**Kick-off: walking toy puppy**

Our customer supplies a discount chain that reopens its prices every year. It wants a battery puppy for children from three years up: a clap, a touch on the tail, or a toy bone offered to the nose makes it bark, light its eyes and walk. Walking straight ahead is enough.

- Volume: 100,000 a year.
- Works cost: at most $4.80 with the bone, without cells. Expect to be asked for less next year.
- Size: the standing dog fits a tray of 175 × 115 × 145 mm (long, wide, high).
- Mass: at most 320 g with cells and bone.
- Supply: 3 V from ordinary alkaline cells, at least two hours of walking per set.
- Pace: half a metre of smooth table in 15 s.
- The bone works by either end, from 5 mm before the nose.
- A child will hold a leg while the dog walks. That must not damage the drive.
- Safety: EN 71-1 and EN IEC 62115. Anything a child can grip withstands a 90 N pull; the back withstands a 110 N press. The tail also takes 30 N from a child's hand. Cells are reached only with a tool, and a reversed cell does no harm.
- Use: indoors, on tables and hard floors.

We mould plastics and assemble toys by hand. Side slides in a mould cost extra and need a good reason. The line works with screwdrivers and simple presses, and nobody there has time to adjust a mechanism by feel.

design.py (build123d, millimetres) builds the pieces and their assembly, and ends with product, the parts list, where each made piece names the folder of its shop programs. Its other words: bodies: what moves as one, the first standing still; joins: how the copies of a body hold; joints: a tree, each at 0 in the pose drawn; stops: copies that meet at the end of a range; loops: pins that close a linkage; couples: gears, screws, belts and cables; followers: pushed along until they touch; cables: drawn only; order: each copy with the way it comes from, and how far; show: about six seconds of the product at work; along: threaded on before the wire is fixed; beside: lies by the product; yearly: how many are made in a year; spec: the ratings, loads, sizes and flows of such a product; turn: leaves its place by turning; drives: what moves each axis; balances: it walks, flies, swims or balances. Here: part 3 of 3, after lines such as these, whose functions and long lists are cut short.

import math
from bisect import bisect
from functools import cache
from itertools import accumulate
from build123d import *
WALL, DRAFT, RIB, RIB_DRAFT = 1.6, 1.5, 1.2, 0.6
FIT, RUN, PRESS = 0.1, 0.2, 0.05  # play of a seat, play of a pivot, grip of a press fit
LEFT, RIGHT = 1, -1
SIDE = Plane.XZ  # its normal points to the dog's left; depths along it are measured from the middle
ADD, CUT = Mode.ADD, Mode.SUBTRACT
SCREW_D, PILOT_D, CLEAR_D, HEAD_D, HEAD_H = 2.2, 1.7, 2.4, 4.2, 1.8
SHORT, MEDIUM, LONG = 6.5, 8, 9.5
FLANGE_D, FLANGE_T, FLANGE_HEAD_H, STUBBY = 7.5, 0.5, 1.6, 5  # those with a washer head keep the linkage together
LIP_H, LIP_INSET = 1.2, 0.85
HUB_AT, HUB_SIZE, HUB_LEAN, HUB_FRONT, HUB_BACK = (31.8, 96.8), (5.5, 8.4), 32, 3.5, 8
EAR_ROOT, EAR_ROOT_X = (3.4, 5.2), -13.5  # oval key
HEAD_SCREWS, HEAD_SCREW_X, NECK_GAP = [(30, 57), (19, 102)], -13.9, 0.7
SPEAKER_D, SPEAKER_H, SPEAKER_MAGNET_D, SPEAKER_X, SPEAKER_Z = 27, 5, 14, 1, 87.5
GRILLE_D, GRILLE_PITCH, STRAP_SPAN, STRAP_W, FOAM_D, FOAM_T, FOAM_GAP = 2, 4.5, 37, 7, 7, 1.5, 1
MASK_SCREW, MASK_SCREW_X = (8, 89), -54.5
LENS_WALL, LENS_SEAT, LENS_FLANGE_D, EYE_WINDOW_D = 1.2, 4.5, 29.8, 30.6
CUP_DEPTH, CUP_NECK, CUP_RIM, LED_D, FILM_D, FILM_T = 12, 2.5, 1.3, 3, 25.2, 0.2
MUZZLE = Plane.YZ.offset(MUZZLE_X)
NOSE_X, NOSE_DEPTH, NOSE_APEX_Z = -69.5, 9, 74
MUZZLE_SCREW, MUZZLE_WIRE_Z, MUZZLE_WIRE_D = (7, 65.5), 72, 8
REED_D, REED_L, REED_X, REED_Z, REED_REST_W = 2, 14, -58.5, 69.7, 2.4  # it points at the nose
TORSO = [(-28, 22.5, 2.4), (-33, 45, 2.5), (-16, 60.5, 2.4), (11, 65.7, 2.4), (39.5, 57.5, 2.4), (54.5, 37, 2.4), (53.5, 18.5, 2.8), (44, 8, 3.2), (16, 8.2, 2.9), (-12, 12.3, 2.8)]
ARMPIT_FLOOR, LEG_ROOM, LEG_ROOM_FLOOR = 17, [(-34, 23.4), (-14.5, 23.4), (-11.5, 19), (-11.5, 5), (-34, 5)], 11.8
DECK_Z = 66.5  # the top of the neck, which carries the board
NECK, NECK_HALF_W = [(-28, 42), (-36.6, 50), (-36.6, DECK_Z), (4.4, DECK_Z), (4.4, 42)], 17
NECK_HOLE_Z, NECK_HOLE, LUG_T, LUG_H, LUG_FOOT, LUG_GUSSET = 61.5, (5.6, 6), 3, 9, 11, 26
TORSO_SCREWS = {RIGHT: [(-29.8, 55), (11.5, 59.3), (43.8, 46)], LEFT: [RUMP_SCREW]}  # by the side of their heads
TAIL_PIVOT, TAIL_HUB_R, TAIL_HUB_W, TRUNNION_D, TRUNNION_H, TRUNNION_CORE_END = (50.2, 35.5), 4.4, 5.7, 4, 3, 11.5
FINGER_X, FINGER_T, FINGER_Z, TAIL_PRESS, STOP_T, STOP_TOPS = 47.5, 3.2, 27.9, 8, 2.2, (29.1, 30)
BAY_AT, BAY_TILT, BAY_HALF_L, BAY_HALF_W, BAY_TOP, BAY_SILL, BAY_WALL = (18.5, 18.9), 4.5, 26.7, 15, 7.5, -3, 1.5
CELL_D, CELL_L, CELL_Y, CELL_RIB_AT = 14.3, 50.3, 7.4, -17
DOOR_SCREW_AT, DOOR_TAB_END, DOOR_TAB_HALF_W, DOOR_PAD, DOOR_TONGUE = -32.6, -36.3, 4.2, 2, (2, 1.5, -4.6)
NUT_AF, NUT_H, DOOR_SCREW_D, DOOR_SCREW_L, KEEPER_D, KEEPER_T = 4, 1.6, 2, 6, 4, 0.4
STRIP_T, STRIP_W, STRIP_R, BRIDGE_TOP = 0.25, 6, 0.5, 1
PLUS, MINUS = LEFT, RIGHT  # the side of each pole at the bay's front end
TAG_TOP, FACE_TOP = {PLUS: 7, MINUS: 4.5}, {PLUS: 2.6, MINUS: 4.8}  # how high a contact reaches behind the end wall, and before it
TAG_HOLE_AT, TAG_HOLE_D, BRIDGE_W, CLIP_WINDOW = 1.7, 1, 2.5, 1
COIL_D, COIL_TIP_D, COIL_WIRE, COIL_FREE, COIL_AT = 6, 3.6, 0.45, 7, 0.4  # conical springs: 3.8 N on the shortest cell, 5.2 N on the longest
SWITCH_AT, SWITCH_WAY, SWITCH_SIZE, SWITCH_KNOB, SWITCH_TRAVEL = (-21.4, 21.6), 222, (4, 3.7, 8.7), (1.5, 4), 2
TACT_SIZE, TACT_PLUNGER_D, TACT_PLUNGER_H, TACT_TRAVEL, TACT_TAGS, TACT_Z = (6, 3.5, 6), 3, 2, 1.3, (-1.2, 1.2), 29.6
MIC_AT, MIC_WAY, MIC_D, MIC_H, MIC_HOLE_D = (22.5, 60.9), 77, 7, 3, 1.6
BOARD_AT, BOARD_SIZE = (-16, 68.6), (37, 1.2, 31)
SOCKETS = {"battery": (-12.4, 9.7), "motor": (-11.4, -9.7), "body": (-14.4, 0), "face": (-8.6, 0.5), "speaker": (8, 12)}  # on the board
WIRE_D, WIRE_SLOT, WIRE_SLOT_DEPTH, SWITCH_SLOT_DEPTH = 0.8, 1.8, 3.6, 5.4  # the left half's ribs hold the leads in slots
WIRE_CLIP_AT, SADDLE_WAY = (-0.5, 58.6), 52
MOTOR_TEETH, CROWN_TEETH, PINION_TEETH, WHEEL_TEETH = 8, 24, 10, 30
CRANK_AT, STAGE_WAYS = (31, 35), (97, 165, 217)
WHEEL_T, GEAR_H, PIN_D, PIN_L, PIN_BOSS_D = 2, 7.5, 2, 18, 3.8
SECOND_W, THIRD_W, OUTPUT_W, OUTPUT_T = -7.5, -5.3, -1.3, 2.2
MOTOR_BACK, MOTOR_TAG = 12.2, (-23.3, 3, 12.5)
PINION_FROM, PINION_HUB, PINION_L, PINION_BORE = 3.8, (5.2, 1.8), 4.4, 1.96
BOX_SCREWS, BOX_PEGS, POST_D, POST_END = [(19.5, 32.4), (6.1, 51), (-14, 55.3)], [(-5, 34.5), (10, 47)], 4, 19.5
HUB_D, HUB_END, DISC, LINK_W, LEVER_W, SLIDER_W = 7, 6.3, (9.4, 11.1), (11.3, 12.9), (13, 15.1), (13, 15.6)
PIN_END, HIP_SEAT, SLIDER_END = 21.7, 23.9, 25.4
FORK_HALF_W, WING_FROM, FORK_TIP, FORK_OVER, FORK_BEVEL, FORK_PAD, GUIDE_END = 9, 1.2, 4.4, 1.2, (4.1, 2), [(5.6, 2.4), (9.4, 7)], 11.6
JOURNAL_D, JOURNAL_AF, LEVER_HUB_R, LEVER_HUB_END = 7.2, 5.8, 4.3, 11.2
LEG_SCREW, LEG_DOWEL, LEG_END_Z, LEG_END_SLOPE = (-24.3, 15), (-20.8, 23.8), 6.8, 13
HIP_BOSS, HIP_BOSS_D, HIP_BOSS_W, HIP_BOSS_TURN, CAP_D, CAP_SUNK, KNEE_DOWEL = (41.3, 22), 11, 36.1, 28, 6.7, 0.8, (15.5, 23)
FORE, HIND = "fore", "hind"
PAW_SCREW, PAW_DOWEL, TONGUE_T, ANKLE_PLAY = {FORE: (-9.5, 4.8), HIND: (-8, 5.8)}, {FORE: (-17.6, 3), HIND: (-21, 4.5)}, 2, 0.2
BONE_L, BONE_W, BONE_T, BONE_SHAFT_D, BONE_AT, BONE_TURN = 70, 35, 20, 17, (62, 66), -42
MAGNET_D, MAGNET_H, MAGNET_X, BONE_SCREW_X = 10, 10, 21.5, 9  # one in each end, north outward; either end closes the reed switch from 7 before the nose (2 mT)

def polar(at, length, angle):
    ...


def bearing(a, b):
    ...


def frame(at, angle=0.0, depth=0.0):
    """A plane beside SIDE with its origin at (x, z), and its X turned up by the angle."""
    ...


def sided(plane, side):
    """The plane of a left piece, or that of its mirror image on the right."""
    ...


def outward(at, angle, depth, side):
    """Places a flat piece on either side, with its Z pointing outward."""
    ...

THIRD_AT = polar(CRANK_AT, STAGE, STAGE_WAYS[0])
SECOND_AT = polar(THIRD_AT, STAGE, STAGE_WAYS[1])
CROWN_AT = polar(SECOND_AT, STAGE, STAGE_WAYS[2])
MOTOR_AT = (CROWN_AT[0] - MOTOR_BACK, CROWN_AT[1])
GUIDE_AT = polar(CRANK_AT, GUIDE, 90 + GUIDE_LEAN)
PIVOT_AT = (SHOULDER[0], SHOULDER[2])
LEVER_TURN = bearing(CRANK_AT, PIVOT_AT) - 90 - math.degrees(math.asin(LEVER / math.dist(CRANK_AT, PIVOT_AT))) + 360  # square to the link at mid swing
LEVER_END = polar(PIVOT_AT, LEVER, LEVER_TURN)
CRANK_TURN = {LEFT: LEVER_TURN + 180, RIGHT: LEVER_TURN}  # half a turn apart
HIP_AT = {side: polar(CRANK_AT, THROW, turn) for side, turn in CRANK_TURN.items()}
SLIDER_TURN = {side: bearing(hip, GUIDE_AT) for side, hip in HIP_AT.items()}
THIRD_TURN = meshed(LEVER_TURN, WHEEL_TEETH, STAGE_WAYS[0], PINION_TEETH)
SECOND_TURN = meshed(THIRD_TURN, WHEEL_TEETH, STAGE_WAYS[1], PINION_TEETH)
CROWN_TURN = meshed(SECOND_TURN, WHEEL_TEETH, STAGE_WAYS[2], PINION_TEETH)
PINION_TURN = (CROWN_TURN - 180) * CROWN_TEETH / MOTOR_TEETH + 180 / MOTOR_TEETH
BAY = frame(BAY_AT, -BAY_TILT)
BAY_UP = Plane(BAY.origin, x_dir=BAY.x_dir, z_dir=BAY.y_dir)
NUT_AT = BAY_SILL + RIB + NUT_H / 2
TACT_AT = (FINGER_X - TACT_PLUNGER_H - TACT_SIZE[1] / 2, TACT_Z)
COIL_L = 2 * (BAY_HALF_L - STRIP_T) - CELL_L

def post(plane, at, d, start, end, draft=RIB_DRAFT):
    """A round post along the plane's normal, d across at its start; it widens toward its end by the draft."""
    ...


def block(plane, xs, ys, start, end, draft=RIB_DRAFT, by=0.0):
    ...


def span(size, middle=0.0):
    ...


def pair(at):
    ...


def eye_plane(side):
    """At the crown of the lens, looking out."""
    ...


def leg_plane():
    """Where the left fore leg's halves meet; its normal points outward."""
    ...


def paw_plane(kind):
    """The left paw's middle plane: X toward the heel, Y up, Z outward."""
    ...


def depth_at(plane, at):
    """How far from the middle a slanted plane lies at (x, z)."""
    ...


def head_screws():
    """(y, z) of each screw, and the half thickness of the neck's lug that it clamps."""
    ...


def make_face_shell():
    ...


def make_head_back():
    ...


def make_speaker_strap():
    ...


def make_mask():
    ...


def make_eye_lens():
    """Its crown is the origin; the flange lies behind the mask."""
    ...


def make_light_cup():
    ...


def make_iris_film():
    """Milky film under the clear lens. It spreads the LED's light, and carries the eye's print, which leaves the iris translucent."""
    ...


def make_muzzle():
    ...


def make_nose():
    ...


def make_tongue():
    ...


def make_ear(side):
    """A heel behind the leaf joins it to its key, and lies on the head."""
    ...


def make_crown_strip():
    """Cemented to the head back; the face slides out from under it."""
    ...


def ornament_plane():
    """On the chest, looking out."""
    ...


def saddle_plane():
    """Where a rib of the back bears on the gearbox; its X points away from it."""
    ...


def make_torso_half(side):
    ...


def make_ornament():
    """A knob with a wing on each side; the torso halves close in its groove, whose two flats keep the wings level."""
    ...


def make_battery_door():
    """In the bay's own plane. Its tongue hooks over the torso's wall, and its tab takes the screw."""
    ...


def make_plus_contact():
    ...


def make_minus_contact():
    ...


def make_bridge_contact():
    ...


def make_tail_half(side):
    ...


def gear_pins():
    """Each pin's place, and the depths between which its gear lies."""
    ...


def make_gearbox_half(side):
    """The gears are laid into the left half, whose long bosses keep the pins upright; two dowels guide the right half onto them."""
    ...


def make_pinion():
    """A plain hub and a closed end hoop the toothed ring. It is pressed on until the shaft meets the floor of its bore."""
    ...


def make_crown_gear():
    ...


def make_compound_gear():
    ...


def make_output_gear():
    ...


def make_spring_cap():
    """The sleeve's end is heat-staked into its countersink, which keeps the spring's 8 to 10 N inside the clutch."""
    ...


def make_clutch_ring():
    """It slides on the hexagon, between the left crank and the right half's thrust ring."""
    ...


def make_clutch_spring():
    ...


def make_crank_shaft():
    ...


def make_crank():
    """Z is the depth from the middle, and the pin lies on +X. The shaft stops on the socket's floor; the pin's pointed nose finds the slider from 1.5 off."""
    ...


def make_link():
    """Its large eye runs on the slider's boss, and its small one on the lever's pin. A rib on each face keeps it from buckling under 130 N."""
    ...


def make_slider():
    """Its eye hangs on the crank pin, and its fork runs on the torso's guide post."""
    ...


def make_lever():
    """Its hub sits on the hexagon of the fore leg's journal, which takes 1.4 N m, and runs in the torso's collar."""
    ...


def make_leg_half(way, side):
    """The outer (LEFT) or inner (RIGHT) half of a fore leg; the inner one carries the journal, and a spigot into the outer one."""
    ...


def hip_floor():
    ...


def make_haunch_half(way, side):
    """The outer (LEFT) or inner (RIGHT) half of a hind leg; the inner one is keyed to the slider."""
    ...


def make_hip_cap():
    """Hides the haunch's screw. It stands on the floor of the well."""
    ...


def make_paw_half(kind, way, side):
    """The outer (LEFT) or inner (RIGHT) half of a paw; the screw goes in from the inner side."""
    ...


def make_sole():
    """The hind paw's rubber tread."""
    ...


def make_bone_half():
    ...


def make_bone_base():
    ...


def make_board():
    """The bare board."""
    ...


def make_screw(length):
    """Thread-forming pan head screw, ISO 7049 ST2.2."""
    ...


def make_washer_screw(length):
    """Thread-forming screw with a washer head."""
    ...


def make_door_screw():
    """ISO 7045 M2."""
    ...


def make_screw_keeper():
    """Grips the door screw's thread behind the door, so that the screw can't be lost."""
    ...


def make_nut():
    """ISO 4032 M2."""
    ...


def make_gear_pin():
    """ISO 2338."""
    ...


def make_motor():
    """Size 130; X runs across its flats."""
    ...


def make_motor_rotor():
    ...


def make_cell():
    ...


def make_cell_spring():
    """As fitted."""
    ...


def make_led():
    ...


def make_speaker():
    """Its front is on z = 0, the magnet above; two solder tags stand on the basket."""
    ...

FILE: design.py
def make_speaker_pad():
    """The strap squeezes it by a third."""
    return Part() + post(Plane.XY, (0, 0), FOAM_D, 0, FOAM_T, 0)


def make_microphone():
    """The capsule in its rubber sleeve, facing +Z."""
    with BuildPart() as microphone:
        Cylinder(MIC_D / 2, MIC_H)
        with Locations((0, 1.2, -MIC_H / 2), (0, -1.2, -MIC_H / 2)):
            Box(1.2, 1.2, 0.4)
    return microphone.part


def make_reed_switch():
    with BuildPart() as reed:
        Cylinder(REED_D / 2, REED_L)
        Cylinder(0.25, REED_L + 3)
    return reed.part


def make_power_switch():
    """Its face looks along +Y, and the knob slides along Z."""
    with BuildPart() as switch:
        Box(*SWITCH_SIZE)
        with Locations(*[(0, -SWITCH_SIZE[1] / 2 - 1, z) for z in (-2.5, 0, 2.5)]):
            Box(0.4, 2, 0.6)
        with Locations((0, SWITCH_SIZE[1] / 2, 0)):
            Box(SWITCH_KNOB[0] + FIT, 3, SWITCH_KNOB[0] + SWITCH_TRAVEL, mode=CUT)
    return switch.part


def make_power_knob():
    side, proud = SWITCH_KNOB
    return Part() + block(Plane.XY, span(side), (SWITCH_SIZE[1] / 2 - 1.5, SWITCH_SIZE[1] / 2 + proud), -side / 2, side / 2, 0)


def make_tail_switch():
    """Its face looks along +Y."""
    with BuildPart() as switch:
        Box(*TACT_SIZE)
        with Locations(*[(x, -0.5, TACT_SIZE[2] / 2 + 0.6) for x in TACT_TAGS]):
            Box(0.8, 0.3, 1.2)
        add(post(Plane.ZX, (0, 0), TACT_PLUNGER_D + FIT, TACT_SIZE[1] / 2 - 1.5 - TACT_TRAVEL, TACT_SIZE[1], 0), mode=CUT)
    return switch.part


def make_tail_plunger():
    return Part() + post(Plane.ZX, (0, 0), TACT_PLUNGER_D, TACT_SIZE[1] / 2 - 1.5, TACT_SIZE[1] / 2 + TACT_PLUNGER_H, 0)


def make_magnet():
    return Part() + post(Plane.XY, (0, 0), MAGNET_D, 0, MAGNET_H, 0)


# Places of the copies

def screwed(plane, at, depth, way=1):
    """A screw whose head bears at that depth along the plane's normal, and lies that way from it."""
    return plane.location * Pos(*at, depth) * Rot(0 if way > 0 else 180, 0, 0)


SIDES = (LEFT, RIGHT)
STRIDE = {side: frame(HIP_AT[side], SLIDER_TURN[side]).location * frame(HIP_AT[LEFT], SLIDER_TURN[LEFT]).location.inverse() for side in SIDES}
PAW_PLACE = {(kind, side): (STRIDE[side] if kind == HIND else Location()) * sided(paw_plane(kind), side).location for kind in (FORE, HIND) for side in SIDES}
MOTOR_PLACE = Plane((MOTOR_AT[0], 0, MOTOR_AT[1]), x_dir=(0, 1, 0), z_dir=(1, 0, 0)).location
SWITCH_PLACE, TACT_PLACE = frame(SWITCH_AT, SWITCH_WAY - 90).location, frame(TACT_AT, -90).location
MIC_PLACE = frame(MIC_AT, MIC_WAY - 90).location * Rot(-90, 0, 0)
BOARD_PLACE = Pos(BOARD_AT[0], 0, BOARD_AT[1] - BOARD_SIZE[1] / 2)
SPEAKER_PLACE = screwed(Plane.YZ, (0, SPEAKER_Z), SPEAKER_X, -1)
REED_PLACE = Pos(REED_X, 0, REED_Z) * Rot(0, -90, 0)
LED_PLACE = {side: eye_plane(side).location * Pos(0, 0, -CUP_DEPTH - 1) for side in SIDES}
CONTACT_PLACE = {side: BAY.location * Pos(-BAY_HALF_L, 0, side * CELL_Y) for side in SIDES}
COIL_PLACE = {side: BAY.location * Pos(side * (BAY_HALF_L - STRIP_T), COIL_AT, side * CELL_Y) * Rot(0, -side * 90, 0) for side in SIDES}
BONE_PLACE = Pos(*BONE_AT, BONE_T / 2) * Rot(0, 0, BONE_TURN)

if __name__ == "__main__":
    short, medium, long = (make_screw(length) for length in (SHORT, MEDIUM, LONG))
    stubby, flanged = make_washer_screw(STUBBY), make_washer_screw(LONG)
    lens, film, cup, led, cell, coil = make_eye_lens(), make_iris_film(), make_light_cup(), make_led(), make_cell(), make_cell_spring()
    compound_gear, pin, crank, link, slider, lever = make_compound_gear(), make_gear_pin(), make_crank(), make_link(), make_slider(), make_lever()
    cap, sole, magnet, guide_screw = make_hip_cap(), make_sole(), make_magnet(), make_washer_screw(MEDIUM)
    assembly = Compound(children=[
        Location() * make_torso_half(LEFT),  # Left torso-1
        Location() * make_torso_half(RIGHT),  # Right torso-1
        *[screwed(SIDE, at, side * WALL, side) * medium for side, places in TORSO_SCREWS.items() for at in places],  # Torso screw
        ornament_plane().location * make_ornament(),  # Chest ornament-1
        Location() * make_tail_half(LEFT),  # Left tail-1
        Location() * make_tail_half(RIGHT),  # Right tail-1
        Location() * make_face_shell(),  # Face shell-1
        Location() * make_head_back(),  # Head back-1
        *[screwed(Plane.YZ, at, HEAD_SCREW_X) * long for at, lug in head_screws()],  # Head screw
        Location() * make_mask(),  # Mask-1
        *[screwed(Plane.YZ, at, MASK_SCREW_X + WALL) * short for at in pair(MASK_SCREW)],  # Mask screw
        *[eye_plane(side).location * lens for side in SIDES],  # Eye lens
        *[eye_plane(side).location * Pos(0, 0, CUP_RIM - LENS_SEAT - 1) * film for side in SIDES],  # Iris film
        *[eye_plane(side).location * cup for side in SIDES],  # Light cup
        *[LED_PLACE[side] * led for side in SIDES],  # LED
        Location() * make_muzzle(),  # Muzzle-1
        *[screwed(MUZZLE, at, WALL) * medium for at in pair(MUZZLE_SCREW)],  # Muzzle screw
        Location() * make_nose(),  # Nose-1
        screwed(Plane.YZ, (0, NOSE_APEX_Z), NOSE_X + WALL) * short,  # Nose screw-1
        Location() * make_tongue(),  # Tongue-1
        REED_PLACE * make_reed_switch(),  # Reed switch-1
        Location() * make_ear(LEFT),  # Left ear-1
        Location() * make_ear(RIGHT),  # Right ear-1
        *[screwed(Plane.YZ, at, EAR_ROOT_X - WALL, -1) * long for at in pair((-HUB_AT[0], HUB_AT[1]))],  # Ear screw

        Location() * make_crown_strip(),  # Crown strip-1
        SPEAKER_PLACE * make_speaker(),  # Speaker-1
        SPEAKER_PLACE * Pos(0, 0, SPEAKER_H) * make_speaker_pad(),  # Speaker pad-1
        SPEAKER_PLACE * Pos(0, 0, SPEAKER_H + FOAM_GAP) * make_speaker_strap(),  # Speaker strap-1
        *[SPEAKER_PLACE * Pos(*at, SPEAKER_H + FOAM_GAP + WALL) * short for at in pair((STRAP_SPAN / 2, 0))],  # Strap screw
        Location() * make_gearbox_half(LEFT),  # Left gearbox-1
        Location() * make_gearbox_half(RIGHT),  # Right gearbox-1
        *[screwed(SIDE, at, -WALL, -1) * medium for at in BOX_SCREWS],  # Gearbox screw
        MOTOR_PLACE * make_motor(),  # Motor-1
        MOTOR_PLACE * make_motor_rotor(),  # Motor rotor-1
        MOTOR_PLACE * Pos(0, 0, PINION_FROM) * Rot(0, 0, PINION_TURN) * make_pinion(),  # Pinion-1
        *[frame(at, 0, -PIN_L / 2).location * pin for at, low, high in gear_pins()],  # Gear pin
        frame(CROWN_AT, CROWN_TURN).location * make_crown_gear(),  # Crown gear-1
        frame(SECOND_AT, SECOND_TURN, SECOND_W).location * compound_gear,  # Compound gear-1
        frame(THIRD_AT, THIRD_TURN, THIRD_W).location * compound_gear,  # Compound gear-2
        frame(CRANK_AT, LEVER_TURN, OUTPUT_W).location * make_output_gear(),  # Output gear-1
        frame(CRANK_AT, LEVER_TURN, OUTPUT_W).location * make_clutch_ring(),  # Clutch ring-1
        frame(CRANK_AT, 0, OUTPUT_W + OUTPUT_T).location * make_clutch_spring(),  # Clutch spring-1
        frame(CRANK_AT, 0, OUTPUT_W).location * make_spring_cap(),  # Spring cap-1
        frame(CRANK_AT, LEVER_TURN + 30).location * make_crank_shaft(),  # Crank shaft-1
        *[outward(CRANK_AT, CRANK_TURN[side], 0, side) * crank for side in SIDES],  # Crank
        *[outward(HIP_AT[side], bearing(HIP_AT[side], LEVER_END), LINK_W[0], side) * link for side in SIDES],  # Link
        *[outward(HIP_AT[side], SLIDER_TURN[side], SLIDER_W[0], side) * slider for side in SIDES],  # Slider
        *[outward(PIVOT_AT, LEVER_TURN, LEVER_W[0], side) * lever for side in SIDES],  # Lever
        *[screwed(SIDE, PIVOT_AT, side * LEVER_HUB_END, -side) * flanged for side in SIDES],  # Lever screw
        *[screwed(SIDE, LEVER_END, side * LEVER_HUB_END, -side) * stubby for side in SIDES],  # Link screw
        *[screwed(SIDE, GUIDE_AT, side * GUIDE_END, -side) * guide_screw for side in SIDES],  # Guide screw
        Location() * make_leg_half(LEFT, LEFT),  # Left outer leg-1
        Location() * make_leg_half(RIGHT, LEFT),  # Left inner leg-1
        Location() * make_leg_half(LEFT, RIGHT),  # Right outer leg-1
        Location() * make_leg_half(RIGHT, RIGHT),  # Right inner leg-1
        *[screwed(SIDE, LEG_SCREW, side * (depth_at(leg_plane(), LEG_SCREW) - WALL), -side) * medium for side in SIDES],  # Leg screw
        PAW_PLACE[FORE, LEFT] * make_paw_half(FORE, LEFT, LEFT),  # Left outer fore paw-1
        PAW_PLACE[FORE, LEFT] * make_paw_half(FORE, RIGHT, LEFT),  # Left inner fore paw-1
        PAW_PLACE[FORE, RIGHT] * make_paw_half(FORE, LEFT, RIGHT),  # Right outer fore paw-1
        PAW_PLACE[FORE, RIGHT] * make_paw_half(FORE, RIGHT, RIGHT),  # Right inner fore paw-1
        STRIDE[LEFT] * make_haunch_half(LEFT, LEFT),  # Left outer haunch-1
        STRIDE[LEFT] * make_haunch_half(RIGHT, LEFT),  # Left inner haunch-1
        STRIDE[RIGHT] * make_haunch_half(LEFT, RIGHT),  # Right outer haunch-1
        STRIDE[RIGHT] * make_haunch_half(RIGHT, RIGHT),  # Right inner haunch-1
        *[screwed(SIDE, HIP_AT[side], side * HIP_SEAT, -side) * long for side in SIDES],  # Hip screw
        *[STRIDE[side] * outward(HIP_BOSS, 0, hip_floor(), side) * short for side in SIDES],  # Haunch screw
        *[STRIDE[side] * outward(HIP_BOSS, 0, hip_floor(), side) * cap for side in SIDES],  # Hip cap
        PAW_PLACE[HIND, LEFT] * make_paw_half(HIND, LEFT, LEFT),  # Left outer hind paw-1
        PAW_PLACE[HIND, LEFT] * make_paw_half(HIND, RIGHT, LEFT),  # Left inner hind paw-1
        PAW_PLACE[HIND, RIGHT] * make_paw_half(HIND, LEFT, RIGHT),  # Right outer hind paw-1
        PAW_PLACE[HIND, RIGHT] * make_paw_half(HIND, RIGHT, RIGHT),  # Right inner hind paw-1
        *[place * screwed(Plane.XY, PAW_SCREW[kind], -side * WALL, -side) * long for (kind, side), place in PAW_PLACE.items()],  # Paw screw
        *[PAW_PLACE[HIND, side] * sole for side in SIDES],  # Sole
        BAY_UP.location * make_battery_door(),  # Battery door-1
        screwed(BAY_UP, (DOOR_SCREW_AT, 0), BAY_SILL - DOOR_PAD, -1) * make_door_screw(),  # Door screw-1
        screwed(BAY_UP, (DOOR_SCREW_AT, 0), BAY_SILL - KEEPER_T - FIT) * make_screw_keeper(),  # Screw keeper-1
        screwed(BAY_UP, (DOOR_SCREW_AT, 0), NUT_AT - NUT_H / 2) * make_nut(),  # Door nut-1
        CONTACT_PLACE[LEFT] * make_plus_contact(),  # Plus contact-1
        CONTACT_PLACE[RIGHT] * make_minus_contact(),  # Minus contact-1
        BAY.location * Pos(BAY_HALF_L, 0, 0) * Rot(0, 180, 0) * make_bridge_contact(),  # Bridge contact-1
        *[BAY.location * Pos(side * (CELL_L + STRIP_T - BAY_HALF_L), 0, side * CELL_Y) * Rot(0, -side * 90, 0) * cell for side in SIDES],  # Cell
        *[COIL_PLACE[side] * coil for side in SIDES],  # Cell spring
        SWITCH_PLACE * make_power_switch(),  # Power switch-1
        SWITCH_PLACE * Pos(0, 0, SWITCH_TRAVEL / 2) * make_power_knob(),  # Power knob-1
        TACT_PLACE * make_tail_switch(),  # Tail switch-1
        TACT_PLACE * make_tail_plunger(),  # Tail plunger-1
        MIC_PLACE * make_microphone(),  # Microphone-1
        BOARD_PLACE * make_board(),  # Board-1
        BONE_PLACE * make_bone_half(),  # Bone half-1
        BONE_PLACE * Rot(180, 0, 0) * make_bone_base(),  # Bone base-1
        *[BONE_PLACE * screwed(Plane.XY, at, -WALL, -1) * short for at in pair((BONE_SCREW_X, 0))],  # Bone screw
        *[BONE_PLACE * Rot(0, turn, 0) * Pos(0, 0, MAGNET_X - MAGNET_H / 2) * magnet for turn in (90, -90)],  # Magnet
    ])


TAN, BROWN, CREAM, WHITE, BLACK = "#c8935c plastic", "#8a432c plastic", "#f6ead6 plastic", "#f2f2ee plastic", "#161618 plastic"
NAMES = {LEFT: "Left", RIGHT: "Right"}
COPY = {LEFT: 1, RIGHT: 2}
Y = [0, -1, 0]


def made(names, material, finish, **more):
    return {name: {"folder": name.lower().replace(" ", "_"), "material": material, "finish": finish, **more} for name in names}


def bought(names, what, **more):
    return {name: {"bought": what, **more} for name in names}


def washer_screw(name, length):
    thread = {"male": True, "d": SCREW_D, "pitch": -0.8, "from": [0, 0, 0], "to": [0, 0, -length]}
    return bought([name], f"thread-forming screw {SCREW_D} x {length} with a washer head {FLANGE_D}", finish="zinc steel", material="steel", grams=0.4, threads=[thread])


def halves(part, sides=SIDES, copy=""):
    return [f"{NAMES[side]} {way} {part}{copy}" for side in sides for way in ("outer", "inner")]


def copies(name, count):
    return [f"{name}-{k + 1}" for k in range(count)]


def place(at, depth=0.0):
    return [at[0], -depth, at[1]]


def hinge(name, on, at, depth=0.0, **more):
    return {"name": name, "type": "hinge", "on": on, "moves": name, "at": place(at, depth), "axis": Y, **more}


def put(names, way=None, travel=30):
    return {"put": names if isinstance(names, list) else [names], **({"from": list(way), "travel": travel} if way else {})}


def paw_copies(kind, side):
    return [*halves(f"{kind} paw", [side], "-1"), f"Paw screw-{COPY[side] + 2 * (kind == HIND)}"]


def paw_steps(kind, side):
    (outer, inner, screw), out = paw_copies(kind, side), (PAW_PLACE[kind, side] * Pos(0, 0, side)).position - PAW_PLACE[kind, side].position
    return [put(outer, out), put(inner, -out), put(screw, -out)]


def torso_steps(side):
    """A torso half with its two legs and their whole linkage, which is screwed on from inside, in full view."""
    out, n, name = Vector(0, -side, 0), COPY[side], NAMES[side]
    return [{"group": f"{name} fore leg", "steps": [put(f"{name} inner leg-1"), put(f"{name} outer leg-1", out), put(f"Leg screw-{n}", -out), *paw_steps(FORE, side)]},
            {"group": f"{name} hind leg", "steps": [put(f"{name} inner haunch-1"), put(f"{name} outer haunch-1", out), put(f"Haunch screw-{n}", out), put(f"Hip cap-{n}", out),
                                                    *paw_steps(HIND, side), put(f"Sole-{n}", (0, 0, -1), 10)]},
            {"group": f"{name} side", "steps": [put(f"{name} torso-1"), put(f"@{name} fore leg", out), put(f"Lever-{n}", -out), put(f"Lever screw-{n}", -out),
                                                put(f"@{name} hind leg", out), put(f"Slider-{n}", -out), put(f"Hip screw-{n}", -out, 40), put(f"Guide screw-{n}", -out),
                                                put(f"Link-{n}", -out), put(f"Link screw-{n}", -out), put("Plus contact-1" if side == PLUS else "@minus", -out, 40)]}]


def lamp_steps(side):
    n, out = COPY[side], eye_plane(side).z_dir
    return {"group": f"{NAMES[side]} lamp", "steps": [put(f"Light cup-{n}"), put(f"Iris film-{n}", out, 10), put(f"LED-{n}", -out, 10)]}


def eye_steps(side):
    """Each goes into the mask from inside the face."""
    inside = -eye_plane(side).z_dir * 15
    return [{"put": [name], "path": [list(inside), [50, 0, 0]]} for name in (f"Eye lens-{COPY[side]}", f"@{NAMES[side]} lamp")]


def cell_step(side):
    """Its flat end goes onto the spring first, and then its pip is swung in."""
    foot = BAY.from_local_coords((side * (BAY_HALF_L - STRIP_T - COIL_L), CELL_D / 4))
    return {**put(f"Cell-{COPY[side]}", -BAY.y_dir), "turn": {"at": list(foot), "axis": Y, "angle": side * 10}}


def lead(colour, *points):
    """A wire of 28 AWG through these points."""
    spots = [Vector(p) for p in points]
    runs = [(b - a).normalized() for a, b in zip(spots, spots[1:])]
    ways = [(before + after).normalized() for before, after in zip(runs[:1] + runs, runs + runs[-1:])]
    return {"d": WIRE_D, "finish": f"{colour} rubber", "through": [["body", list(p), list(way)] for p, way in zip(spots, ways)]}


def on(location, *at):
    return (location * Pos(*at)).position


def plugged(socket, x, y, *heights):
    """Down into one pin of a socket on the board."""
    return [on(BOARD_PLACE, SOCKETS[socket][0] + x, SOCKETS[socket][1] + y, BOARD_SIZE[1] + high) for high in (*heights, 0.5)]


def out_of_neck(y, row):
    """Through the notch in the neck's front wall, in the lower (-1), middle or upper row."""
    return NECK[1][0], y, NECK_HOLE_Z + 1.1 * row


def to_power(socket, x, y, row):
    """Up before the neck, and over into the socket of the battery or the motor."""
    front, (down, pin) = NECK[1][0], plugged(socket, x, 0, 7)
    return [out_of_neck(y, row), (front - 5.6 + row, down.Y / 4 + y, DECK_Z), (front - 4, down.Y * 0.7 + x / 2, down.Z + 1.5), (down.X - 4.5, down.Y + x / 2, down.Z + 4.5), down, pin]


def to_body(pin):
    """From the gearbox's top through the clip, and over into the socket for tail and microphone."""
    (x, z), front, y, lift = WIRE_CLIP_AT, NECK[1][0], pin - 2.5, 0.45 if pin > 2 else -0.45
    slot, (down, end) = -1.1 - pin % 2, plugged("body", 0, y, 4.5)
    return [(11.5, slot, 56 + lift), (x + 2, slot, z + lift), (x - 2, slot, z + lift), (-14, (slot + y) / 2, NECK_HOLE_Z + lift), (front + 6, y, NECK_HOLE_Z + 1.1), out_of_neck(y, 1),
            (front - 4.2, y, DECK_Z + 1), (front - 2.6, y, down.Z + 1), (down.X - 3.4, y, down.Z + 3.4), down, end]


def from_face_socket(pin):
    """Up from its pin, and out to the side on which that pin lies."""
    y = pin - 3.5
    down, end = plugged("face", 0, y, 8)
    return [end, down, down + Vector(-2, y, 4)]


MOTOR_TAG_X = MOTOR_AT[0] + MOTOR_TAG[0]
TAG = {side: on(CONTACT_PLACE[side], -BAY_WALL - STRIP_T, TAG_TOP[side] - TAG_HOLE_AT, 0) for side in SIDES}
SWITCH_PIN = [on(SWITCH_PLACE, 0, -SWITCH_SIZE[1] / 2 - 2, z) for z in (2.5, 0)]
PORT, STARBOARD, AHEAD, ASTERN, UP, DOWN = (0, -1, 0), (0, 1, 0), (-1, 0, 0), (1, 0, 0), (0, 0, 1), (0, 0, -1)

product = {
    "name": "Magic Pet Dog, touch-sensing robot puppy",
    "yearly": 100000,
    "pieces": {
        **made(["Face shell", "Head back", "Left tail", "Right tail", "Chest ornament", "Hip cap", *halves("leg"), *halves("haunch")], "ABS", TAN),
        **made(["Left torso", "Right torso", "Battery door", "Bone half", "Bone base"], "ABS", BROWN),
        **made(["Mask", "Muzzle", "Left ear", "Right ear", "Crown strip", *halves("fore paw"), *halves("hind paw")], "ABS", CREAM),
        **made(["Nose", "Left gearbox", "Right gearbox"], "ABS", BLACK),
        **made(["Tongue"], "ABS", "#d0141e plastic"),
        **made(["Eye lens"], "PC", "clear"),
        **made(["Iris film"], "PET", "#2c302c plastic"),  # the colour of its print, round the translucent iris
        **made(["Light cup", "Speaker strap"], "ABS", WHITE),
        **made(["Pinion", "Crown gear", "Compound gear", "Output gear", "Spring cap"], "acetal (POM)", WHITE),
        **made(["Clutch ring"], "acetal (POM)", WHITE, set=True),
        **made(["Crank", "Link", "Slider", "Lever"], "acetal (POM)", BLACK),
        **made(["Sole"], "rubber NBR", "black rubber"),
        **made(["Crank shaft"], "free-cutting steel 11SMnPb30", "steel"),
        **made(["Clutch spring"], "spring steel", "steel"),
        **made(["Plus contact", "Minus contact", "Bridge contact"], "phosphor bronze", "nickel", flexible=True),
        **made(["Board"], "FR4", "green plastic"),
        **bought(["Mask screw", "Nose screw", "Strap screw", "Haunch screw", "Bone screw"], f"TAPPING {SCREW_D}x{SHORT}"),
        **bought(["Torso screw", "Muzzle screw", "Gearbox screw", "Leg screw"], f"TAPPING {SCREW_D}x{MEDIUM}"),
        **bought(["Head screw", "Paw screw", "Ear screw", "Hip screw"], f"TAPPING {SCREW_D}x{LONG}"),
        **washer_screw("Link screw", STUBBY), **washer_screw("Guide screw", MEDIUM), **washer_screw("Lever screw", LONG),
        **bought(["Door screw"], "ISO7045 M2x6"),
        **bought(["Screw keeper"], "self-retaining nylon washer for M2, 4 x 0.4", finish=WHITE, material="PA6", grams=0.01),
        **bought(["Door nut"], "ISO4032 M2"),
        **bought(["Gear pin"], f"ISO2338 {PIN_D}x{PIN_L}"),
        **bought(["Cell"], "CELL AA", grams=23),
        **bought(["Cell spring"], f"conical AA battery spring, nickel-plated wire {COIL_WIRE}, {COIL_D} to {COIL_TIP_D} across, {COIL_FREE} free", finish="nickel", material="spring steel", grams=0.08, flexible=True),
        **bought(["LED"], "LED 3 mm, RGB, colour-changing by its own chip, two leads, 3 to 3.4 V 20 mA", finish="clear", material="epoxy", grams=0.1),
        **bought(["Magnet"], "MAGNET 10x10"),
        **bought(["Motor"], "brushed DC motor, size 130, 3 V 1 W, 8000 rpm at 0.7 mN m, suppressed, knurled shaft 2 x 7.5", finish="zinc steel", material="steel", grams=16),
        **bought(["Motor rotor"], "brushed DC motor, size 130, 3 V 1 W, 8000 rpm at 0.7 mN m, suppressed, knurled shaft 2 x 7.5", finish="steel", material="steel", grams=0.8),
        **bought(["Speaker"], "speaker 27 mm 8 ohm 0.25 W", finish="zinc steel", material="steel", grams=5),
        **bought(["Speaker pad"], "self-adhesive foam pad 7 x 1.5", finish="black rubber", material="foam", grams=0.01),
        **bought(["Microphone"], "electret microphone 6 mm 3 V in a rubber sleeve", finish="black rubber", material="rubber", grams=0.3),
        **bought(["Reed switch"], "reed switch 2 x 14, 10 to 15 AT, 0.5 A", finish="clear", material="glass", grams=0.1),
        **bought(["Power switch"], "slide switch SS12D00G4, 0.5 A 50 V", finish="zinc steel", material="steel", grams=0.3),
        **bought(["Power knob"], "slide switch SS12D00G4, 0.5 A 50 V", finish=BLACK, material="PA6", grams=0.05),
        **bought(["Tail switch"], "soft tactile switch 6 x 6, 50 mA 12 V, 1.6 N, closes at 0.7 of its 1.3 mm", finish=BLACK, material="PA6", grams=0.2),
        **bought(["Tail plunger"], "soft tactile switch 6 x 6, 50 mA 12 V, 1.6 N, closes at 0.7 of its 1.3 mm", finish=BLACK, material="PA6", grams=0.05),
    },
    "bodies": {
        "body": ["Left torso-1", "Right torso-1"],
        "rotor": ["Motor rotor-1", "Pinion-1"],
        "crown gear": ["Crown gear-1"],
        "second gear": ["Compound gear-1"],
        "third gear": ["Compound gear-2"],
        "crank": ["Output gear-1", "Clutch ring-1", "Clutch spring-1", "Spring cap-1", "Crank shaft-1", *copies("Crank", 2)],  # the gear slips on its ring when a leg is held
        **{f"{NAMES[side].lower()} hip": [*halves("haunch", [side], "-1"), *paw_copies(HIND, side), *(f"{name}-{COPY[side]}" for name in ("Slider", "Hip screw", "Haunch screw", "Hip cap", "Sole"))] for side in SIDES},
        **{f"{NAMES[side].lower()} link": [f"Link-{COPY[side]}"] for side in SIDES},
        **{f"{NAMES[side].lower()} shoulder": [*halves("leg", [side], "-1"), *paw_copies(FORE, side), *(f"{name}-{COPY[side]}" for name in ("Lever", "Lever screw", "Link screw", "Leg screw"))] for side in SIDES},
        "tail": ["Left tail-1", "Right tail-1"],
        "tail plunger": ["Tail plunger-1"],
        "power": ["Power knob-1"],
    },
    "joins": [
        ["Pinion-1", "Motor rotor-1", "press"],
        *[[name, "Crank shaft-1", "press"] for name in copies("Crank", 2)],  # only to take up play: the hexagon drives them, and they are shut in endwise
        *[[f"{a}-{n}", b.format(n), "glue"] for n in (1, 2) for a, b in (("Eye lens", "Mask-1"), ("Light cup", "Eye lens-{}"), ("Iris film", "Light cup-{}"), ("LED", "Light cup-{}"))],
        *[[f"Hip cap-{COPY[side]}", f"{NAMES[side]} outer haunch-1", "glue"] for side in SIDES],
        *[[f"Sole-{COPY[side]}", half, "glue"] for side in SIDES for half in halves("hind paw", [side], "-1")],
        *[[f"{name} contact-1", f"{half} torso-1", "clamp"] for name, half in (("Plus", "Left"), ("Minus", "Right"), ("Bridge", "Left"))],
        ["Cell spring-1", "Bridge contact-1", "solder"],
        ["Cell spring-2", "Minus contact-1", "solder"],
        ["Tongue-1", "Muzzle-1", "glue"],
        ["Reed switch-1", "Muzzle-1", "glue"],
        ["Crown strip-1", "Head back-1", "glue"],
        ["Mask-1", "Face shell-1", "glue"],  # at the temples
        ["Speaker pad-1", "Speaker-1", "glue"],
        ["Screw keeper-1", "Door screw-1", "press"],
        ["Clutch ring-1", "Spring cap-1", "stake"],
        ["Left tail-1", "Right tail-1", "glue"],
        *[[name, "Bone half-1", "glue"] for name in copies("Magnet", 2)],
        ["Bone half-1", "Bone base-1", "glue"],  # solvent cement, drawn tight by the screws: a child with a screwdriver can't reach the magnets either
    ],
    "joints": [
        hinge("crank", "body", CRANK_AT),
        hinge("third gear", "body", THIRD_AT),
        hinge("second gear", "body", SECOND_AT),
        hinge("crown gear", "body", CROWN_AT),
        {"name": "rotor", "type": "hinge", "on": "body", "moves": "rotor", "at": place(MOTOR_AT), "axis": [1, 0, 0]},
        *[hinge(f"{NAMES[side].lower()} hip", "crank", HIP_AT[side], side * SLIDER_W[1]) for side in SIDES],
        *[hinge(f"{NAMES[side].lower()} link", "crank", HIP_AT[side], side * LINK_W[1]) for side in SIDES],
        *[hinge(f"{NAMES[side].lower()} shoulder", "body", PIVOT_AT, side * ARMPIT_FLOOR) for side in SIDES],  # their links swing them 11 to 12 degrees each way
        hinge("tail", "body", TAIL_PIVOT, range=[-TAIL_PRESS, 0], holds_by="hand"),  # the tail switch's own spring lifts it back
        {"name": "tail plunger", "type": "slide", "on": "body", "moves": "tail plunger", "at": place(TACT_AT), "axis": [-1, 0, 0], "range": [0, TACT_TRAVEL]},
        {"name": "power", "type": "slide", "on": "body", "moves": "power", "at": place(SWITCH_AT), "axis": [0, 1, 0], "range": [0, SWITCH_TRAVEL]},
    ],
    "stops": [{"joint": "tail", "at": end, "between": ["Left tail-1", "Left torso-1"]} for end in (-TAIL_PRESS, 0)],
    "loops": [
        *[{"between": [f"{NAMES[side].lower()} hip", "body"], "type": "slot", "at": place(GUIDE_AT, side * sum(SLIDER_W) / 2), "axis": Y, "along": place(polar((0, 0), 1, SLIDER_TURN[side]))} for side in SIDES],
        *[{"between": [f"{NAMES[side].lower()} link", f"{NAMES[side].lower()} shoulder"], "at": place(LEVER_END, side * sum(LINK_W) / 2), "axis": Y} for side in SIDES],
    ],
    "couples": [
        {"follows": "third gear", "drive": "crank", "ratio": -WHEEL_TEETH / PINION_TEETH, "between": ["Compound gear-2", "Output gear-1"]},
        {"follows": "second gear", "drive": "third gear", "ratio": -WHEEL_TEETH / PINION_TEETH, "between": ["Compound gear-1", "Compound gear-2"]},
        {"follows": "crown gear", "drive": "second gear", "ratio": -WHEEL_TEETH / PINION_TEETH, "between": ["Crown gear-1", "Compound gear-1"]},
        {"follows": "rotor", "drive": "crown gear", "ratio": CROWN_TEETH / MOTOR_TEETH, "between": ["Pinion-1", "Crown gear-1"]},
    ],
    "followers": [{"joint": "tail plunger", "between": ["Tail plunger-1", "Left tail-1"], "toward": -1}],
    "drives": [{"joint": "crank", "by": ["Motor-1", "Motor rotor-1"], "rated": 0.035, "peak": 0.06, "speed": 590}],  # the peak is where the clutch slips
    "balances": True,
    "beside": ["Bone base-1", "Bone half-1", *copies("Bone screw", 2), *copies("Magnet", 2)],
    # Cells' rail: two AA cells, 3 V, 0.5 A on average, through the slide switch to J1, a resettable fuse of 1.1 A and Q5, which blocks reversed cells. The switch is the stop.
    # On it, the motor (0.3 to 0.4 A, 1.2 A as it starts): MOSFET Q1 with a flyback diode, J2; and the speaker (0.24 A at most): MOSFET Q2 on a timer output, J5.
    # 3.3 V rail, 60 mA, from the step-up converter U2: controller U1 and sound memory U3; the colour-changing LEDs (20 mA each): Q4, J4; reed switch: input of U1, J4;
    # tail switch: input of U1, J3; microphone: Q3, on a supply of its own behind 1 k and 47 uF, J3.
    # All five plugs differ, and go into the board on top of the neck when the torso is shut. The torso's leads run by its seam, 4 or more from cranks and links.
    "cables": [
        lead("red", TAG[PLUS], (-12.5, -6.8, 26.2), (-16, -4.6, 25.4), SWITCH_PIN[0]),
        lead("red", SWITCH_PIN[1], (-19.6, 0.2, 26.6), (-22.6, 0, 28), (-27.4, -0.6, 29.4), (-28.8, -1.6, 35), (-28.6, -1.6, 46), (-33.2, -1.6, 53), (-33.4, -1.2, 57.8), *to_power("battery", -1, -0.5, -1)),
        lead("black", TAG[MINUS], (-13, 6.4, 25), (-20, 4, 27.6), (-27.2, 1, 29.4), (-28.8, -0.6, 35), (-28.6, -0.6, 46), (-33.2, -0.6, 53), (-33.4, -0.2, 57.8), *to_power("battery", 1, 0.5, -1)),
        *[lead(colour, (MOTOR_TAG_X, way * MOTOR_TAG[1], MOTOR_AT[1] + MOTOR_TAG[2]), (MOTOR_TAG_X - 0.8, way * 1.6 - 1, 57), (-28, way * 0.6 - 1.6, 60.6), *to_power("motor", 2 * way, way * 0.5 - 1.8, 0))
          for colour, way in (("black", -1), ("red", 1))],
        *[lead("green", on(TACT_PLACE, x, -0.2, TACT_SIZE[2] / 2 + 0.6 * pin), (TACT_AT[0], -2.6 - 1.1 * pin, 33), (43.2, -2.2 - pin, 37.6), (40.8, y, 43), (40.2, y, 48.6),
               on(saddle_plane().location, RIB + WIRE_SLOT / 2, 0, -y), (31, y, 55.9), (25.2, y, 56.6), (19.8, y, 57.9), *to_body(3 - pin))
          for pin, x, y in ((1, TACT_TAGS[0], -1.1), (2, TACT_TAGS[1], -2.1))],
        *[lead("white", on(MIC_PLACE, 0, way * 1.2, -MIC_H / 2 - 0.3), (20, y, 58), (16, y, 57.6), *to_body(pin)) for pin, way, y in ((3, -1, -3.1), (4, 1, -0.1))],
        *[lead("blue", *plugged("speaker", x, 0, 5)[::-1], (-8 + x, 8.6, 78.2 - x), (-5.6, 3 + y, 78.4 - x), on(SPEAKER_PLACE, y, 10, 3.2)) for x, y in ((-0.5, -2), (0.5, 2))],
        *[lead("yellow", *from_face_socket(pin), (-31 + x * side, -side * 9, 82.4), on(LED_PLACE[side], x, 0, -8), on(LED_PLACE[side], x, 0, -4))
          for pin, side, x in ((1, LEFT, 1.25), (2, LEFT, -1.25), (5, RIGHT, 1.25), (6, RIGHT, -1.25))],
        lead("white", *from_face_socket(3), (-36, -0.6, 82.6), (-45, -0.4, 73), on(REED_PLACE, 0, 0, -REED_L / 2 - 1.5)),
        lead("white", *from_face_socket(4), (-38, 1.4, 82.6), (-53, 1, MUZZLE_WIRE_Z + 1), (-62, 1.6, 71.2), on(REED_PLACE, 0, 0.6, REED_L / 2 + 1.2)),
    ],
    "order": [
        {"group": "motor", "steps": [put(["Motor-1", "Motor rotor-1"]), put("Pinion-1", ASTERN, 10)]},
        {"group": "shaft", "steps": [put("Crank-1"), put("Crank shaft-1", STARBOARD, 10)]},
        {"group": "clutch", "steps": [put("Spring cap-1"), put("Clutch spring-1", STARBOARD, 10), put("Output gear-1", STARBOARD, 10), put("Clutch ring-1", STARBOARD, 10)]},
        {"group": "gearbox", "steps": [
            put("Left gearbox-1"), put(copies("Gear pin", 3), STARBOARD), put("Crown gear-1", STARBOARD), put("@motor", STARBOARD), put("@shaft", PORT), put("@clutch", STARBOARD),
            put("Compound gear-2", STARBOARD), put("Compound gear-1", STARBOARD), put("Right gearbox-1", STARBOARD), put(copies("Gearbox screw", 3), STARBOARD), put("Crank-2", STARBOARD)]},
        {"group": "minus", "steps": [put("Minus contact-1"), put("Cell spring-2", BAY.x_dir, 10)]},
        {"group": "bridge", "steps": [put("Bridge contact-1"), put("Cell spring-1", -BAY.x_dir, 10)]},
        {"group": "tail", "steps": [put("Left tail-1"), put("Right tail-1", STARBOARD, 10)]},
        *torso_steps(LEFT), *torso_steps(RIGHT), lamp_steps(LEFT), lamp_steps(RIGHT),
        {"group": "muzzle", "steps": [put("Muzzle-1"), put("Nose-1", AHEAD), put("Nose screw-1", ASTERN), put("Tongue-1", AHEAD), put("Reed switch-1", ASTERN)]},
        {"group": "face", "steps": [put("Face shell-1"), put("Mask-1", AHEAD, 50), put(copies("Mask screw", 2), ASTERN, 50), put("@muzzle", AHEAD), put(copies("Muzzle screw", 2), ASTERN, 50),
                                    *eye_steps(LEFT), *eye_steps(RIGHT)]},
        {"group": "head back", "steps": [put("Head back-1"), put("Speaker-1", AHEAD), put("Speaker pad-1", AHEAD), put("Speaker strap-1", AHEAD), put(copies("Strap screw", 2), AHEAD),
                                         put(["Left ear-1", "Right ear-1"], ASTERN), put(copies("Ear screw", 2), AHEAD), put("Crown strip-1", UP, 20)]},
        {"group": "door", "steps": [put("Battery door-1"), put("Screw keeper-1", BAY.y_dir, 10)]},
        {"group": "bone", "steps": [put("Bone half-1"), put(copies("Magnet", 2), DOWN, 10), put("Bone base-1", DOWN, 10), put(copies("Bone screw", 2), DOWN, 20)]},
        put("@Left side"), put("@gearbox", STARBOARD, 60),
        put("@bridge", STARBOARD, 40), put(["Door nut-1", "Chest ornament-1", "Microphone-1", "Board-1"], STARBOARD, 40),
        put(["Power switch-1", "Power knob-1"], STARBOARD), put(["Tail switch-1", "Tail plunger-1"], STARBOARD), put("@tail", STARBOARD),
        put("@Right side", STARBOARD, 50), put(copies("Torso screw", 3), STARBOARD, 40), put("Torso screw-4", PORT, 50),
        {"put": ["@head back"], "path": [[2, 0, 5], [0, 0, 50]]}, {"put": ["@face"], "path": [[-LIP_H - FIT, 0, 0], [-40, 0, -15]]}, put(copies("Head screw", 4), ASTERN, 40),
        cell_step(LEFT), cell_step(RIGHT), {"put": ["@door"], "turn": {"at": list(BAY.from_local_coords((BAY_HALF_L, -BAY_TOP))), "axis": Y, "angle": 20}, "from": [-1, 0, -1], "travel": 20},
        put("Door screw-1", -BAY.y_dir), put("@bone", STARBOARD),
    ],
    "show": [
        {"move": {"tail": -TAIL_PRESS}, "seconds": 0.4},
        {"move": {"tail": 0}, "light": True, "seconds": 0.4},
        {"move": {"crank": 2880}, "seconds": 5, "steady": True},
    ],
    "spec": {"size": [155, 100, 130], "grams": 277, "volts": 3,  # mass estimated: dog 208, cells 46, bone 23
             "loads": [  # brief loads: the pull and the press of the toy standard EN 71-1, and a child's hand on the tail
                 {"on": "Nose-1", "newtons": 90, "way": list(AHEAD)}, {"on": "Tongue-1", "newtons": 90, "way": list(AHEAD)},
                 {"on": "Chest ornament-1", "newtons": 90, "way": list(ornament_plane().z_dir)}, {"on": "Left ear-1", "newtons": 90, "way": list(UP)},
                 {"on": "Left torso-1", "newtons": 110, "way": [0, 0, -1], "at": place(TORSO[3])}, {"joint": "tail", "newtons": 30}]},
}
